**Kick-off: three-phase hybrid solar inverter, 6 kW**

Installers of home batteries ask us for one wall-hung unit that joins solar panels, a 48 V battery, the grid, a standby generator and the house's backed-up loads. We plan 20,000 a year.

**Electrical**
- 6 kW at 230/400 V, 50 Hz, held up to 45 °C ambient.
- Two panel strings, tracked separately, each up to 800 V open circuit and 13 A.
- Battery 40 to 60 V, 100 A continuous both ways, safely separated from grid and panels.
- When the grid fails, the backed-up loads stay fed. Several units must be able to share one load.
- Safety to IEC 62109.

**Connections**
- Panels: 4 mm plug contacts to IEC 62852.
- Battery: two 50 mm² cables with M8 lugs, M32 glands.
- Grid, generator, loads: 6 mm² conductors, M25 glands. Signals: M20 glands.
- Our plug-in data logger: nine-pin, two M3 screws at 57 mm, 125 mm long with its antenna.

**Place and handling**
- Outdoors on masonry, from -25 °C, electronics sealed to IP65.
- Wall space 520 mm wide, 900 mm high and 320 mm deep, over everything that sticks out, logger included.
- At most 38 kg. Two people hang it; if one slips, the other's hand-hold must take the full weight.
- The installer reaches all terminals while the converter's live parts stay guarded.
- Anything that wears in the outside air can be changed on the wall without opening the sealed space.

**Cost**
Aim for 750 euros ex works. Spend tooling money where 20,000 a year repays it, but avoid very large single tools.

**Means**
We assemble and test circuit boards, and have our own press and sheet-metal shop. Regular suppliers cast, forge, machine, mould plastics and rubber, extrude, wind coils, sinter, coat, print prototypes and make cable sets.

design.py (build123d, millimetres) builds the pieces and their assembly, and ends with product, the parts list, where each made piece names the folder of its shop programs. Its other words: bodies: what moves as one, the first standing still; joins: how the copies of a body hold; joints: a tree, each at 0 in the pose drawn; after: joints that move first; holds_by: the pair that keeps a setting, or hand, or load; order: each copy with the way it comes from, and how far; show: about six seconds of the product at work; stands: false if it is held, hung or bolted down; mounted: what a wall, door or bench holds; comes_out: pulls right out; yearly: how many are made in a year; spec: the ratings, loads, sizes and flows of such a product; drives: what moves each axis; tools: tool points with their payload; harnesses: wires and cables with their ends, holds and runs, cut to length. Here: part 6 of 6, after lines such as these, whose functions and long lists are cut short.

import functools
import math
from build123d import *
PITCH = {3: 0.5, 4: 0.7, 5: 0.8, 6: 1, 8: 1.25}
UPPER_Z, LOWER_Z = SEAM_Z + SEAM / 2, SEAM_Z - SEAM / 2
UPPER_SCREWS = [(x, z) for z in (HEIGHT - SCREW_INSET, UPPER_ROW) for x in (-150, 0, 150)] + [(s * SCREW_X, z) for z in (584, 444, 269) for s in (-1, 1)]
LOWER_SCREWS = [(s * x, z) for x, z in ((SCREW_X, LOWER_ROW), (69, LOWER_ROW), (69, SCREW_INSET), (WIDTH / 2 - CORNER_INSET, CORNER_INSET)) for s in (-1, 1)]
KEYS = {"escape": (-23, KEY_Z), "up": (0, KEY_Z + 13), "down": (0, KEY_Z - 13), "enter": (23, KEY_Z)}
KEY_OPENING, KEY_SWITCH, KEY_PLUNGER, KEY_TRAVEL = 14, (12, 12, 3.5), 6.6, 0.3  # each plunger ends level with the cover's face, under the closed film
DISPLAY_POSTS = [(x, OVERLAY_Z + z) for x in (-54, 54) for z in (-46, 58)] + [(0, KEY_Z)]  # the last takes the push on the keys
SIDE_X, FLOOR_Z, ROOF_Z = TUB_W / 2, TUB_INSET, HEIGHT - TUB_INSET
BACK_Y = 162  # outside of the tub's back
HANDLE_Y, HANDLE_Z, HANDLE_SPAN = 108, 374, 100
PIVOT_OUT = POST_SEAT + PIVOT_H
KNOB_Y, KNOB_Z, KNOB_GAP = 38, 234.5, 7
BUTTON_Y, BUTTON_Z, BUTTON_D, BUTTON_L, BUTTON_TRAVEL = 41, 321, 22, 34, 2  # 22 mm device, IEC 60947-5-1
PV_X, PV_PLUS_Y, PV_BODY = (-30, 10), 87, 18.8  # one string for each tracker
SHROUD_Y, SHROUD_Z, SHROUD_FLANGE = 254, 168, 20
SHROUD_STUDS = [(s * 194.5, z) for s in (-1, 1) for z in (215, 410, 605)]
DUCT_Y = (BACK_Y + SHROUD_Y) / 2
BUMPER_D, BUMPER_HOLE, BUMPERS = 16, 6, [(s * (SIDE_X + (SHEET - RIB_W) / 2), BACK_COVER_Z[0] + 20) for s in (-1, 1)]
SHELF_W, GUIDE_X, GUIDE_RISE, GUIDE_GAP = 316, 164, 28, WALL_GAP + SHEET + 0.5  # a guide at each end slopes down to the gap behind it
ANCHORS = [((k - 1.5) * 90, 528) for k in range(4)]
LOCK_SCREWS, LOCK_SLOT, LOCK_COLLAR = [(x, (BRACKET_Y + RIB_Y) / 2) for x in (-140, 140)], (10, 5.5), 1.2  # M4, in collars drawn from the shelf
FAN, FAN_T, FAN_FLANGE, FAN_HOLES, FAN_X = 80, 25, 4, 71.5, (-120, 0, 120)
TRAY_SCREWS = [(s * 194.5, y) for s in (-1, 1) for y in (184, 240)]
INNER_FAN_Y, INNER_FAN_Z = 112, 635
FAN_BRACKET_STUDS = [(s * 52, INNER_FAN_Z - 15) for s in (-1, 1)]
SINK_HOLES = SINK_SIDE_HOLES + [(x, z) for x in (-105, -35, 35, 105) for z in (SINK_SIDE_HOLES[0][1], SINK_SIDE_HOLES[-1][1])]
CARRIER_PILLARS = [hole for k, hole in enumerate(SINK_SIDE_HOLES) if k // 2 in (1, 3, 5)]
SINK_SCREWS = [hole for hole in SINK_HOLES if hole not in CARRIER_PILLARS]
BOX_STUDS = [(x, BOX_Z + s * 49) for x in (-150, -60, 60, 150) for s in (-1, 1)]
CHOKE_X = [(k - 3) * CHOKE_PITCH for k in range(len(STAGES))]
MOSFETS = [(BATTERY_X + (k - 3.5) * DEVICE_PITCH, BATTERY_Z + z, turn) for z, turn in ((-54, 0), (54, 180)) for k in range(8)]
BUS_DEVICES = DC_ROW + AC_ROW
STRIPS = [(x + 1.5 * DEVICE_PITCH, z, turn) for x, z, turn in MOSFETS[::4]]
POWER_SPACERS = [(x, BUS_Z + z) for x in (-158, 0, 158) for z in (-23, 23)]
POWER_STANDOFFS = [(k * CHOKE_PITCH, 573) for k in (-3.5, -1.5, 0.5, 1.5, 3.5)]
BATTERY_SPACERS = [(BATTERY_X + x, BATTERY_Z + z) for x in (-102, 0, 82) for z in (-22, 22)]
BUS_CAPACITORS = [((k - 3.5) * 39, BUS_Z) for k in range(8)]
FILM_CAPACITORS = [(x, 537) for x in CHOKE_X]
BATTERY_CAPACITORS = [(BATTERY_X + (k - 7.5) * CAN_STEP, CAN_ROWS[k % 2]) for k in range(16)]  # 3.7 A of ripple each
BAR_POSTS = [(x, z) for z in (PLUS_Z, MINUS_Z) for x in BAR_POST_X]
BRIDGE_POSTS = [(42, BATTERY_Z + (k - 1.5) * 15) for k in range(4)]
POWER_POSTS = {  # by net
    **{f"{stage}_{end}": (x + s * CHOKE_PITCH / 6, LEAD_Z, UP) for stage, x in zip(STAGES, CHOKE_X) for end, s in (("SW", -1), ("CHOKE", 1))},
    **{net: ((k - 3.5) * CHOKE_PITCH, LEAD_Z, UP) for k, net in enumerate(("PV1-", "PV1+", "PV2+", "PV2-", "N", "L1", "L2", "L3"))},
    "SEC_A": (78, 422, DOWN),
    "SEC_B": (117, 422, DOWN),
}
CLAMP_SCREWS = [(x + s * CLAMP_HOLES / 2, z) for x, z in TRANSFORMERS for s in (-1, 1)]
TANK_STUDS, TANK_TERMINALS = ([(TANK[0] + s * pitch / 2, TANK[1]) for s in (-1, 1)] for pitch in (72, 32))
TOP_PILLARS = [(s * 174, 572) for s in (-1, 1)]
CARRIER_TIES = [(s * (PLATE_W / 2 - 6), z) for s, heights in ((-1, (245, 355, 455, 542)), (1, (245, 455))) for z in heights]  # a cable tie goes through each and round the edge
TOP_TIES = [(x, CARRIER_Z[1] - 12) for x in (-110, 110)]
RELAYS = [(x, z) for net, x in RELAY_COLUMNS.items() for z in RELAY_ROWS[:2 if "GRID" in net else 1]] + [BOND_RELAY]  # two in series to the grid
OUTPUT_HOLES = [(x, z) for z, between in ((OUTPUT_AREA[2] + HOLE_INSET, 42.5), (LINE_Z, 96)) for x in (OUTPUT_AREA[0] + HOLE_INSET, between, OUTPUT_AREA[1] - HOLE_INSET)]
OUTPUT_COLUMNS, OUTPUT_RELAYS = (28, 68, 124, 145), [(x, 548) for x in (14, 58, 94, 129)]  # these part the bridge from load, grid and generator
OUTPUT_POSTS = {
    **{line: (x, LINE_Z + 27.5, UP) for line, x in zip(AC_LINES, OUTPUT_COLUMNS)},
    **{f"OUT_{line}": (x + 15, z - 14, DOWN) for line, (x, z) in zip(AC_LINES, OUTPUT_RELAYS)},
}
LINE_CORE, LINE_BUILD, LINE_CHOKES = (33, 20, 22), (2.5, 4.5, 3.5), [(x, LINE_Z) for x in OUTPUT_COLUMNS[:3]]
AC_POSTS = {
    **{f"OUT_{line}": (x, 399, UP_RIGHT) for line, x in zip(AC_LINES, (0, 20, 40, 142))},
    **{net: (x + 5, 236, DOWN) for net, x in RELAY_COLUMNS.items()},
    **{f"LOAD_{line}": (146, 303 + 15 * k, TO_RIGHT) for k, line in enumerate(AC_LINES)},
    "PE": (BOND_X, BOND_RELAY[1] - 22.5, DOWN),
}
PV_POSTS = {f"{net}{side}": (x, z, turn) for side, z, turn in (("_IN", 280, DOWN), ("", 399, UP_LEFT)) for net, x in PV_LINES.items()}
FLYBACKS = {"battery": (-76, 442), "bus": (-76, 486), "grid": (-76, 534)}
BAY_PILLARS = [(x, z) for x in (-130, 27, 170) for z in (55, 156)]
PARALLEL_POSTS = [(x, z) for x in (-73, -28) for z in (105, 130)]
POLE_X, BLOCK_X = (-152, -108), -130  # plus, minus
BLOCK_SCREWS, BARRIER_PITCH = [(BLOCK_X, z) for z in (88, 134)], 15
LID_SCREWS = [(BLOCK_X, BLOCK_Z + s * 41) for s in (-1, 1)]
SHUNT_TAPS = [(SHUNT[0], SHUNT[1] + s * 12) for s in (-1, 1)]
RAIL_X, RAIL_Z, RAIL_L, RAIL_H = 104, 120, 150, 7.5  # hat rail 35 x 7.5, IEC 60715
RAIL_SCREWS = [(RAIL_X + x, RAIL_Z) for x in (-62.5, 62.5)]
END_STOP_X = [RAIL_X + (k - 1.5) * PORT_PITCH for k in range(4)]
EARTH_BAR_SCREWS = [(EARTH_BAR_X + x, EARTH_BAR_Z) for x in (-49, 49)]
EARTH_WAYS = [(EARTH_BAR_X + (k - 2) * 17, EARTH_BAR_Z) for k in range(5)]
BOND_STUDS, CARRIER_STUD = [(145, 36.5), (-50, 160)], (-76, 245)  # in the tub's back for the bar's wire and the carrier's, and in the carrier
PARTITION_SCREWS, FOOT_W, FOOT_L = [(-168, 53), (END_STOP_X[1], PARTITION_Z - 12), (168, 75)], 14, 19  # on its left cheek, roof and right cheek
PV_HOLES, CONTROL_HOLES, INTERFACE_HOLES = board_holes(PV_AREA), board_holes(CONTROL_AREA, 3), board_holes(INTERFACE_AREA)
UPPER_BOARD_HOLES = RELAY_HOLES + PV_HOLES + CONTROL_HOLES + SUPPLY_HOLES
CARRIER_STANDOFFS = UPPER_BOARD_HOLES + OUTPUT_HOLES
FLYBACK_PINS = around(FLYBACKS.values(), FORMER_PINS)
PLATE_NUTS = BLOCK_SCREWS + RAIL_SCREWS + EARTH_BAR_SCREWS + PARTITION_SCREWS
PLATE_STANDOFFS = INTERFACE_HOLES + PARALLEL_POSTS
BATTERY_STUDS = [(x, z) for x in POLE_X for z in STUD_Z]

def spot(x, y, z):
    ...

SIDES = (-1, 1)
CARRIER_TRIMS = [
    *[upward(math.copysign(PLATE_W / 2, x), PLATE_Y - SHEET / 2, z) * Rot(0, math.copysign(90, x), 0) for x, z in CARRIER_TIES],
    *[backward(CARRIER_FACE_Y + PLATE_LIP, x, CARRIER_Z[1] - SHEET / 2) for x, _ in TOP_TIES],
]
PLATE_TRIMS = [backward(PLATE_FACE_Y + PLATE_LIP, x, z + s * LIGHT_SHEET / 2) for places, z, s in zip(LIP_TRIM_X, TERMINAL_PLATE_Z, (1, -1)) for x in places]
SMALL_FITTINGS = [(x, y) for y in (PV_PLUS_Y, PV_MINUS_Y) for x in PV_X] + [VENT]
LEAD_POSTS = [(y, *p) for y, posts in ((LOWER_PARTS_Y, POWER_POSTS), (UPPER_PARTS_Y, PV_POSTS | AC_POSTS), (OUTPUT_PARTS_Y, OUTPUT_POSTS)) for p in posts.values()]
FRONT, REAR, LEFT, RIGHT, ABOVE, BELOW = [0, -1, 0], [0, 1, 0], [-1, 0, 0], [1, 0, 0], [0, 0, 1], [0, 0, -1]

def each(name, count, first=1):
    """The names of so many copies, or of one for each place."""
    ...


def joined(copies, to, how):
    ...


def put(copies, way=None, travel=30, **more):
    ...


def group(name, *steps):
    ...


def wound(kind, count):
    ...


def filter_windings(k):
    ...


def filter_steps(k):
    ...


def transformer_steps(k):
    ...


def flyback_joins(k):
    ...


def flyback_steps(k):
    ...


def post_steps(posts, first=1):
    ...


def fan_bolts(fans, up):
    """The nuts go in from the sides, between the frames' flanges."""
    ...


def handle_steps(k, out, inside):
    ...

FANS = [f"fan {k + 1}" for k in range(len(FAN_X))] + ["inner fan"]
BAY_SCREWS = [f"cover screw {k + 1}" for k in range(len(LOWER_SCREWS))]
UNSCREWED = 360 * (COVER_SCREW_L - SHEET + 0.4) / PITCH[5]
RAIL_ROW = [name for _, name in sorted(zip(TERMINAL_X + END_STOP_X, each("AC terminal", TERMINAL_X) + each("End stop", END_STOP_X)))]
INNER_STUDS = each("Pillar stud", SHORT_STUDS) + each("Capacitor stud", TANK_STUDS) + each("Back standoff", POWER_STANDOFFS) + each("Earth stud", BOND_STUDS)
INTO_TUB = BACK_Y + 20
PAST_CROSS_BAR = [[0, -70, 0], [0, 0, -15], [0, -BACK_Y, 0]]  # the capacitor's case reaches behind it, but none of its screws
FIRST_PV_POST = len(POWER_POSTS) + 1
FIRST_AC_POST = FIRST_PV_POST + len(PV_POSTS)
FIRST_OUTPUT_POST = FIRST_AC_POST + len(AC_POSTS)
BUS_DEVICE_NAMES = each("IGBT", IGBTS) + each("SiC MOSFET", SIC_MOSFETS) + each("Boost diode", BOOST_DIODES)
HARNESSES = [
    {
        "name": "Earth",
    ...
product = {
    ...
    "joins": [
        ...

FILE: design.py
        *joined(each("Lead post", POWER_POSTS), "Power board-1", "solder"),
        *joined(filter_windings(2) + each("Lead post", PV_POSTS, FIRST_PV_POST), "PV filter board-1", "solder"),
        *[join for k in range(1, len(FLYBACKS) + 1) for join in flyback_joins(k)],
        *joined(each("Flyback pin", FLYBACK_PINS), "Supply board-1", "solder"),
        *joined(["Screen-1", "Alarm lamp-1"] + each("Status lamp", 3) + each("Key switch", KEYS), "Display board-1", "solder"),
        *joined(each("End stop", END_STOP_X), "Rail-1", "clamp"),
        *joined(each("Carrier trim", CARRIER_TRIMS), "Carrier-1", "clamp"),
        *joined(each("Plate trim", PLATE_TRIMS), "Terminal plate-1", "clamp"),
    ],
    "joints": [
        {"name": "isolator", "type": "hinge", "on": "housing", "moves": "knob", "at": spot(-SIDE_X, KNOB_Y, KNOB_Z), "axis": LEFT, "range": [0, 90], "holds_by": ["Isolator-1", "Isolator spindle-1"]},  # on at 0
        {"name": "button", "type": "slide", "on": "housing", "moves": "button", "at": spot(-SIDE_X, BUTTON_Y, BUTTON_Z), "axis": RIGHT, "range": [0, BUTTON_TRAVEL], "holds_by": ["Button body-1", "Button-1"]},
        *[{"name": name, "type": "hinge", "on": "housing", "moves": name, "at": spot(s * (SIDE_X + PIVOT_OUT), HANDLE_Y, HANDLE_Z), "axis": [0, 0, -s], "range": [0, 90], "holds_by": "hand"}
          for name, s in zip(("left handle", "right handle"), SIDES)],
        {"name": "wiring cover", "type": "slide", "on": "housing", "moves": "wiring cover", "at": spot(0, 0, LOWER_Z / 2), "axis": FRONT, "range": [0, 200], "comes_out": True, "after": dict.fromkeys(BAY_SCREWS, UNSCREWED)},
        *[{"name": name, "type": "screw", "on": "housing", "moves": name, "at": spot(x, 0, z), "axis": FRONT, "pitch": PITCH[5], "range": [0, UNSCREWED], "comes_out": True}
          for name, (x, z) in zip(BAY_SCREWS, LOWER_SCREWS)],
        *[{"name": f"{name} key", "type": "slide", "on": "housing", "moves": f"{name} key", "at": spot(x, 0, z), "axis": REAR, "range": [0, KEY_TRAVEL]} for name, (x, z) in KEYS.items()],
        *[{"name": name, "type": "hinge", "on": "housing", "moves": name, "at": spot(x, DUCT_Y, SHROUD_Z + FAN_T / 2), "axis": BELOW} for name, x in zip(FANS, FAN_X)],
        {"name": "inner fan", "type": "hinge", "on": "housing", "moves": "inner fan", "at": spot(0, INNER_FAN_Y, INNER_FAN_Z - FAN_T / 2), "axis": ABOVE},
    ],
    "drives": [{"joint": name, "by": [f"Fan frame-{k}", f"Fan rotor-{k}"], "rated": 0.006, "peak": 0.012, "speed": 27000, "brake": False} for k, name in enumerate(FANS, 1)],
    "harnesses": HARNESSES,
    "order": [
        put("Tub back-1"),
        put(each("Back stud", SHROUD_STUDS + BOX_STUDS), FRONT),
        put(INNER_STUDS, REAR),
        group("wall", put("Tub wall-1"), put("Earth bolt-1", path=[[0, 0, 30], [0, 60, 0]])),
        put("@wall", FRONT),
        group("flange", put("Tub flange-1"), put(each("Blind nut", UPPER_SCREWS + LOWER_SCREWS), FRONT)),
        put("@flange", FRONT),
        put(each("Grommet", CHOKE_X) + ["Fan socket-1"], REAR),
        put(["Back film-1", "Fan socket nut-1"], FRONT, INTO_TUB),
        put("Resonant capacitor-1", path=PAST_CROSS_BAR),
        group("inner fan", put("Fan bracket-1"), put(["Fan frame-4", "Fan rotor-4"], BELOW), *fan_bolts([4], -1)),
        put("@inner fan", path=[[0, -20, 0], [0, 0, -15], [0, -BACK_Y, 0]]),
        put(each("Fan bracket nut", FAN_BRACKET_STUDS), FRONT, INTO_TUB),
        put(["Sink gasket-1", "Box gasket-1"], REAR),
        put(each("Sink sleeve", SINK_HOLES) + each("Box sleeve", BOX_STUDS), REAR),
        put("Heat sink-1", REAR),
        put(each("Sink screw", SINK_SCREWS) + each("Carrier pillar", CARRIER_PILLARS), FRONT, INTO_TUB),
        group(
            "choke box",
            put("Choke box-1"),
            put("Choke liner-1", FRONT, 100),
            *wound("Choke", len(CHOKE_X)),
            *[put(f"@choke coil {k + 1}", FRONT, 100) for k in range(len(CHOKE_X))],
            put("Potting-1", in_place="poured"),
        ),
        put("@choke box", REAR, 100),
        put(each("Box nut", BOX_STUDS), REAR, 100),
        *handle_steps(1, LEFT, RIGHT),
        *handle_steps(2, RIGHT, LEFT),
        put(each("Battery gland", 2) + each("Signal gland", 3) + each("AC gland", 3) + each("PV plus plug", PV_X) + each("PV minus plug", PV_X) + ["Vent-1", "Logger socket-1"], BELOW),
        *[put(names, path=[[0, 0, 60], [2.5, 0, 0], [0, -BACK_Y, 0]]) for names in (
            each("Fitting nut", SMALL_FITTINGS),
            each("Battery gland nut", 2) + each("Signal gland nut", 4) + each("AC gland nut", 3),
        )],
        *[put(name, BELOW, 60) for name in ("Earth bolt toothed washer-1", "Earth bolt nut-1", "Earth bolt washer-1", "Earth bolt spring washer-1", "Earth bolt nut-2")],
        put(each("Thermal strip", STRIPS) + each("Ceramic plate", BUS_DEVICES) + each("Board spacer", POWER_SPACERS + BATTERY_SPACERS) + ["Thermistor-1"], FRONT, INTO_TUB),
        put(BUS_DEVICE_NAMES + each("MOSFET", MOSFETS), FRONT, INTO_TUB),  # a comb holds each row's legs in line until the screws are tight
        put(each("Screw sleeve", BUS_DEVICES), FRONT, INTO_TUB),
        put(each("Device screw", MOSFETS) + each("Bus device screw", BUS_DEVICES) + ["Thermistor screw-1"], FRONT, INTO_TUB),
        *[step for k in (1, 2) for step in (transformer_steps(k), put(f"@transformer {k}", FRONT, INTO_TUB))],
        *[put(names, FRONT, INTO_TUB) for names in (each("Transformer pad", 2), each("Transformer clamp", 2), each("Clamp screw", CLAMP_SCREWS))],
        group(
            "power board",
            put("Power board-1"),
            put(each("Bus capacitor", BUS_CAPACITORS) + each("Film capacitor", FILM_CAPACITORS), FRONT),
            *post_steps(POWER_POSTS),
        ),
        group(
            "battery board",
            put("Battery board-1"),
            put(each("Battery capacitor", BATTERY_CAPACITORS) + each("Board post", BAR_POSTS + BRIDGE_POSTS), FRONT),
        ),
        put("@power board", FRONT, INTO_TUB),
        put("@battery board", FRONT, INTO_TUB),
        put(each("Lower board screw", POWER_SPACERS + POWER_STANDOFFS + BATTERY_SPACERS), FRONT, INTO_TUB),  # only then are the legs soldered, from the front, and varnished
        put(each("Lug screw", POWER_POSTS) + each("Capacitor screw", TANK_TERMINALS) + each("Top pillar", TOP_PILLARS), FRONT, INTO_TUB),
        put("Capacitor hood-1", path=PAST_CROSS_BAR),
        *[put(each(name, TANK_STUDS), FRONT, INTO_TUB) for name in ("Capacitor washer", "Capacitor nut")],
        put(each("Bay pillar", BAY_PILLARS), FRONT, INTO_TUB),
        *[put(each(name, BOND_STUDS), FRONT, INTO_TUB) for name in ("Earth stud washer", "Earth stud nut")],
        group(
            "terminal plate",
            put("Terminal plate-1"),
            put(each("Plate clinch nut", PLATE_NUTS) + each("Plate standoff", PLATE_STANDOFFS) + each("Plate trim", PLATE_TRIMS), REAR),
            put(["Rail-1", "Earth bar-1", "Interface board-1"], FRONT),
            put(each("Rail screw", RAIL_SCREWS) + each("Earth bar screw", EARTH_BAR_SCREWS) + each("Interface screw", INTERFACE_HOLES), FRONT),
            put(each("Parallel spacer", PARALLEL_POSTS), FRONT),
            put("Parallel board-1", FRONT),
            put(each("Parallel screw", PARALLEL_POSTS), FRONT),
            *[put(name, RIGHT, RAIL_L + 10) for name in RAIL_ROW],
        ),
        put("@terminal plate", FRONT, INTO_TUB),
        put(each("Plate screw", BAY_PILLARS), FRONT, INTO_TUB),
        *[put(each(name, EARTH_WAYS), FRONT, INTO_TUB) for name in ("Earth way washer", "Earth way screw")],
        group(
            "battery block",
            put("Battery block-1"),
            put(each("Battery stud", BATTERY_STUDS), REAR, 50),
            put(each("Stud lock nut", BATTERY_STUDS) + each("Block insert", LID_SCREWS), FRONT),
        ),
        put("@battery block", FRONT, INTO_TUB),
        put(each("Block screw", BLOCK_SCREWS) + each("Battery link", POLE_X), FRONT, INTO_TUB),
        *[put(name, path=[[0, -50, 0], [0, 0, 90], [0, -BACK_Y, 0]]) for name in ("Minus busbar-1", "Plus busbar-1")],
        put(["Fuse-1", "Shunt-1"], FRONT, INTO_TUB),
        put(each("Stud washer", BATTERY_STUDS) + each("Post washer", BAR_POSTS + BRIDGE_POSTS), FRONT, INTO_TUB),
        put(each("Stud nut", BATTERY_STUDS) + each("Post screw", BAR_POSTS + BRIDGE_POSTS) + each("Sense screw", SHUNT_TAPS), FRONT, INTO_TUB),
        put(["Battery lid-1", "Bay partition-1"], FRONT, INTO_TUB),
        put(each("Partition washer", PARTITION_SCREWS), FRONT, INTO_TUB),
        put(each("Lid screw", LID_SCREWS) + each("Partition screw", PARTITION_SCREWS), FRONT, INTO_TUB),
        group(
            "carrier",
            put("Carrier-1"),
            put(each("Carrier standoff", CARRIER_STANDOFFS) + ["Earth stud-3"] + each("Carrier trim", TOP_TIES, len(CARRIER_TIES) + 1), REAR),
            put(each("Carrier trim", 4), LEFT),
            put(each("Carrier trim", 2, 5), RIGHT),
            put("Carrier film-1", FRONT),
        ),
        put("@carrier", FRONT, INTO_TUB),
        put(each("Carrier screw", CARRIER_PILLARS + TOP_PILLARS), FRONT, INTO_TUB),
        *[put(name, FRONT, INTO_TUB) for name in ("Earth stud washer-3", "Earth stud nut-3")],
        filter_steps(1),
        filter_steps(2),
        group("relay board", put("Relay board-1"), put(each("Relay", RELAYS), FRONT), put("@filter coil 1", FRONT), *post_steps(AC_POSTS, FIRST_AC_POST)),
        group("PV filter board", put("PV filter board-1"), put("@filter coil 2", FRONT), *post_steps(PV_POSTS, FIRST_PV_POST)),
        *[flyback_steps(k + 1) for k in range(len(FLYBACKS))],
        group("supply board", put("Supply board-1"), *[put(f"@flyback {k + 1}", FRONT) for k in range(len(FLYBACKS))]),
        *[put(names, FRONT, INTO_TUB) for names in ("@relay board", "@PV filter board", "@supply board", "Control board-1", each("Upper board screw", UPPER_BOARD_HOLES) + each("Output spacer", OUTPUT_HOLES))],
        *wound("Line", len(LINE_CHOKES)),
        group(
            "output board",
            put("Output board-1"),
            put(each("Output relay", OUTPUT_RELAYS) + each("Line pad", LINE_CHOKES), FRONT),
            *[put(f"@line coil {k + 1}", FRONT) for k in range(len(LINE_CHOKES))],
            *post_steps(OUTPUT_POSTS, FIRST_OUTPUT_POST),
        ),
        *[put(names, FRONT, INTO_TUB) for names in ("@output board", each("Output board screw", OUTPUT_HOLES))],
        put(["Isolator-1", "Isolator spindle-1"], path=[[45, 0, 0], [0, -4, 15], [0, -80, 0]]),
        put(["Button body-1", "Button-1"], LEFT, 60),
        put("Button nut-1", path=[[45, 0, 0], [0, -80, 0]]),
        *[put(name, LEFT, 40) for name in ("Isolator nut-1", "Knob-1", "Knob screw-1")],
        put(each("Lug screw", len(LEAD_POSTS) - len(POWER_POSTS), FIRST_PV_POST), FRONT, INTO_TUB),
        group(
            "shroud",
            put("Shroud-1"),
            put(each("Side clinch nut", 5), path=[[10, 0, 0], [0, 30, 0]]),
            put(each("Side clinch nut", 5, 6), path=[[-10, 0, 0], [0, 30, 0]]),
            put(each("Tray clinch nut", TRAY_SCREWS), path=[[0, 0, 10], [0, 90, 0]]),
        ),
        put("@shroud", REAR, 110),
        put(each("Shroud nut", SHROUD_STUDS), REAR, 110),
        group(
            "fan tray",
            put("Fan tray-1"),
            put("Fan gland-1", BELOW),
            put("Fan gland nut-1", ABOVE),
            *[put([f"Fan frame-{k}", f"Fan rotor-{k}"], ABOVE) for k in (1, 2, 3)],
            *fan_bolts((1, 2, 3), 1),
            put("Fan lead seal-1", in_place="poured"),
        ),
        put("@fan tray", path=[[0, 0, -50], [0, 110, 0]]),
        put(each("Tray screw", TRAY_SCREWS), path=[[0, 0, -30], [0, 110, 0]]),
        put(["Back cover-1", "Hanger-1"], REAR, 60),
        put(each("Wall bumper", BUMPERS), REAR),
        put(each("Side screw", 5), LEFT, 50),
        put(each("Side screw", 5, 6), RIGHT, 50),
        group("display", put("Display board-1"), put(["Screen-1", "Alarm lamp-1"] + each("Status lamp", 3), FRONT), *[put([f"Key switch-{k}", f"Key-{k}"], FRONT) for k in (1, 2, 3, 4)], put("Touch pad-1", FRONT)),
        group(
            "upper cover",
            put("Upper cover-1"),
            put(each("Display standoff", DISPLAY_POSTS), FRONT),
            put(["Window-1", "Upper gasket-1"], REAR),
            put("Overlay-1", FRONT),
            put(each("Key pad", KEYS), FRONT),
            put("@display", REAR),
            put(each("Display screw", DISPLAY_POSTS), REAR),
        ),
        group("wiring cover", put("Wiring cover-1"), put("Wiring gasket-1", REAR)),
        put("@upper cover", FRONT),
        put("@wiring cover", FRONT),
        put(each("Upper cover screw", UPPER_SCREWS) + each("Wiring cover screw", LOWER_SCREWS), FRONT),
        put(["Logger-1", "Antenna-1"], BELOW, 60),
        put(each("Logger screw", 2), BELOW, 140),
        group(
            "wall bracket",
            put(each("Wall anchor", ANCHORS)),  # their resin cures before the bracket goes on
            put("Wall bracket-1", FRONT),
            *[put(each(name, ANCHORS), FRONT) for name in ("Anchor washer", "Anchor nut")],
        ),
        put("@wall bracket", path=[[0, 0, -45 - GUIDE_RISE], [0, 40, 0]]),  # the bracket is on the wall first, and the inverter is lowered onto it
        put(each("Locking screw", LOCK_SCREWS), ABOVE, 90),
    ],
    "show": [
        {"move": {"isolator": 90, "left handle": 90, "right handle": 90}, "seconds": 0.8},
        {"move": dict.fromkeys(BAY_SCREWS, UNSCREWED), "seconds": 0.5},
        {"move": {"wiring cover": 200}, "seconds": 1},
        {"move": {"wiring cover": 0, "left handle": 0, "right handle": 0}, "seconds": 1},
        {"move": dict.fromkeys(BAY_SCREWS, 0), "seconds": 0.5},
        {"move": {"isolator": 0, "button": BUTTON_TRAVEL}, "seconds": 0.6},
        {"light": True, "seconds": 0.4},
        *[{"move": {f"{name} key": travel}, "seconds": 0.15} for name in KEYS for travel in (KEY_TRAVEL, 0)],
        {"move": dict.fromkeys(FANS, 1440), "seconds": 1.5, "steady": True},
    ],
    "stands": False,
    "mounted": ["Wall bracket-1", *each("Wall anchor", ANCHORS)],
    "spec": {
        "grams": 33800,
        "volts": 400, "amps": 8.7, "hz": 50, "watts": 6000, "ka": 6, "bil_kv": 4, "watts_lost": 300,
        "cooling": "forced air", "ip": 65, "ambient": 45, "use": "outdoor", "celsius": [-25, 60],
        "swap": {"pull": ABOVE, "grip": "Handle-1", "release": "Locking screw-1", "live": False, "tools": True},  # by both handles, with both screws out
        "work": [{"drive": "isolator", "by": "hand", "out": "isolator", "travel": 90, "newtons": 1200}],
        "loads": [{"joint": "isolator", "newton_metres": 2}, {"on": "Handle-1", "newtons": 330, "way": ABOVE}],  # the whole weight on one handle
        "mates": [
            ["Battery gland-1", "gland M32"], ["AC gland-1", "gland M25"], ["Signal gland-1", "gland M20"],
            ["PV plus plug-1", "PV male"], ["PV minus plug-1", "PV female"],
            ["Rail-1", "DIN rail"], ["AC terminal-1", "DIN foot"],
            ["Fuse-1", "strip fuse 50.8"], ["Battery stud-1", "stud M8"],
            ["Button body-1", "22 mm device"],
            ["Transformer core-1", "ETD core 59"], ["Bobbin-1", "ETD bobbin 59"],
        ],
    },
}
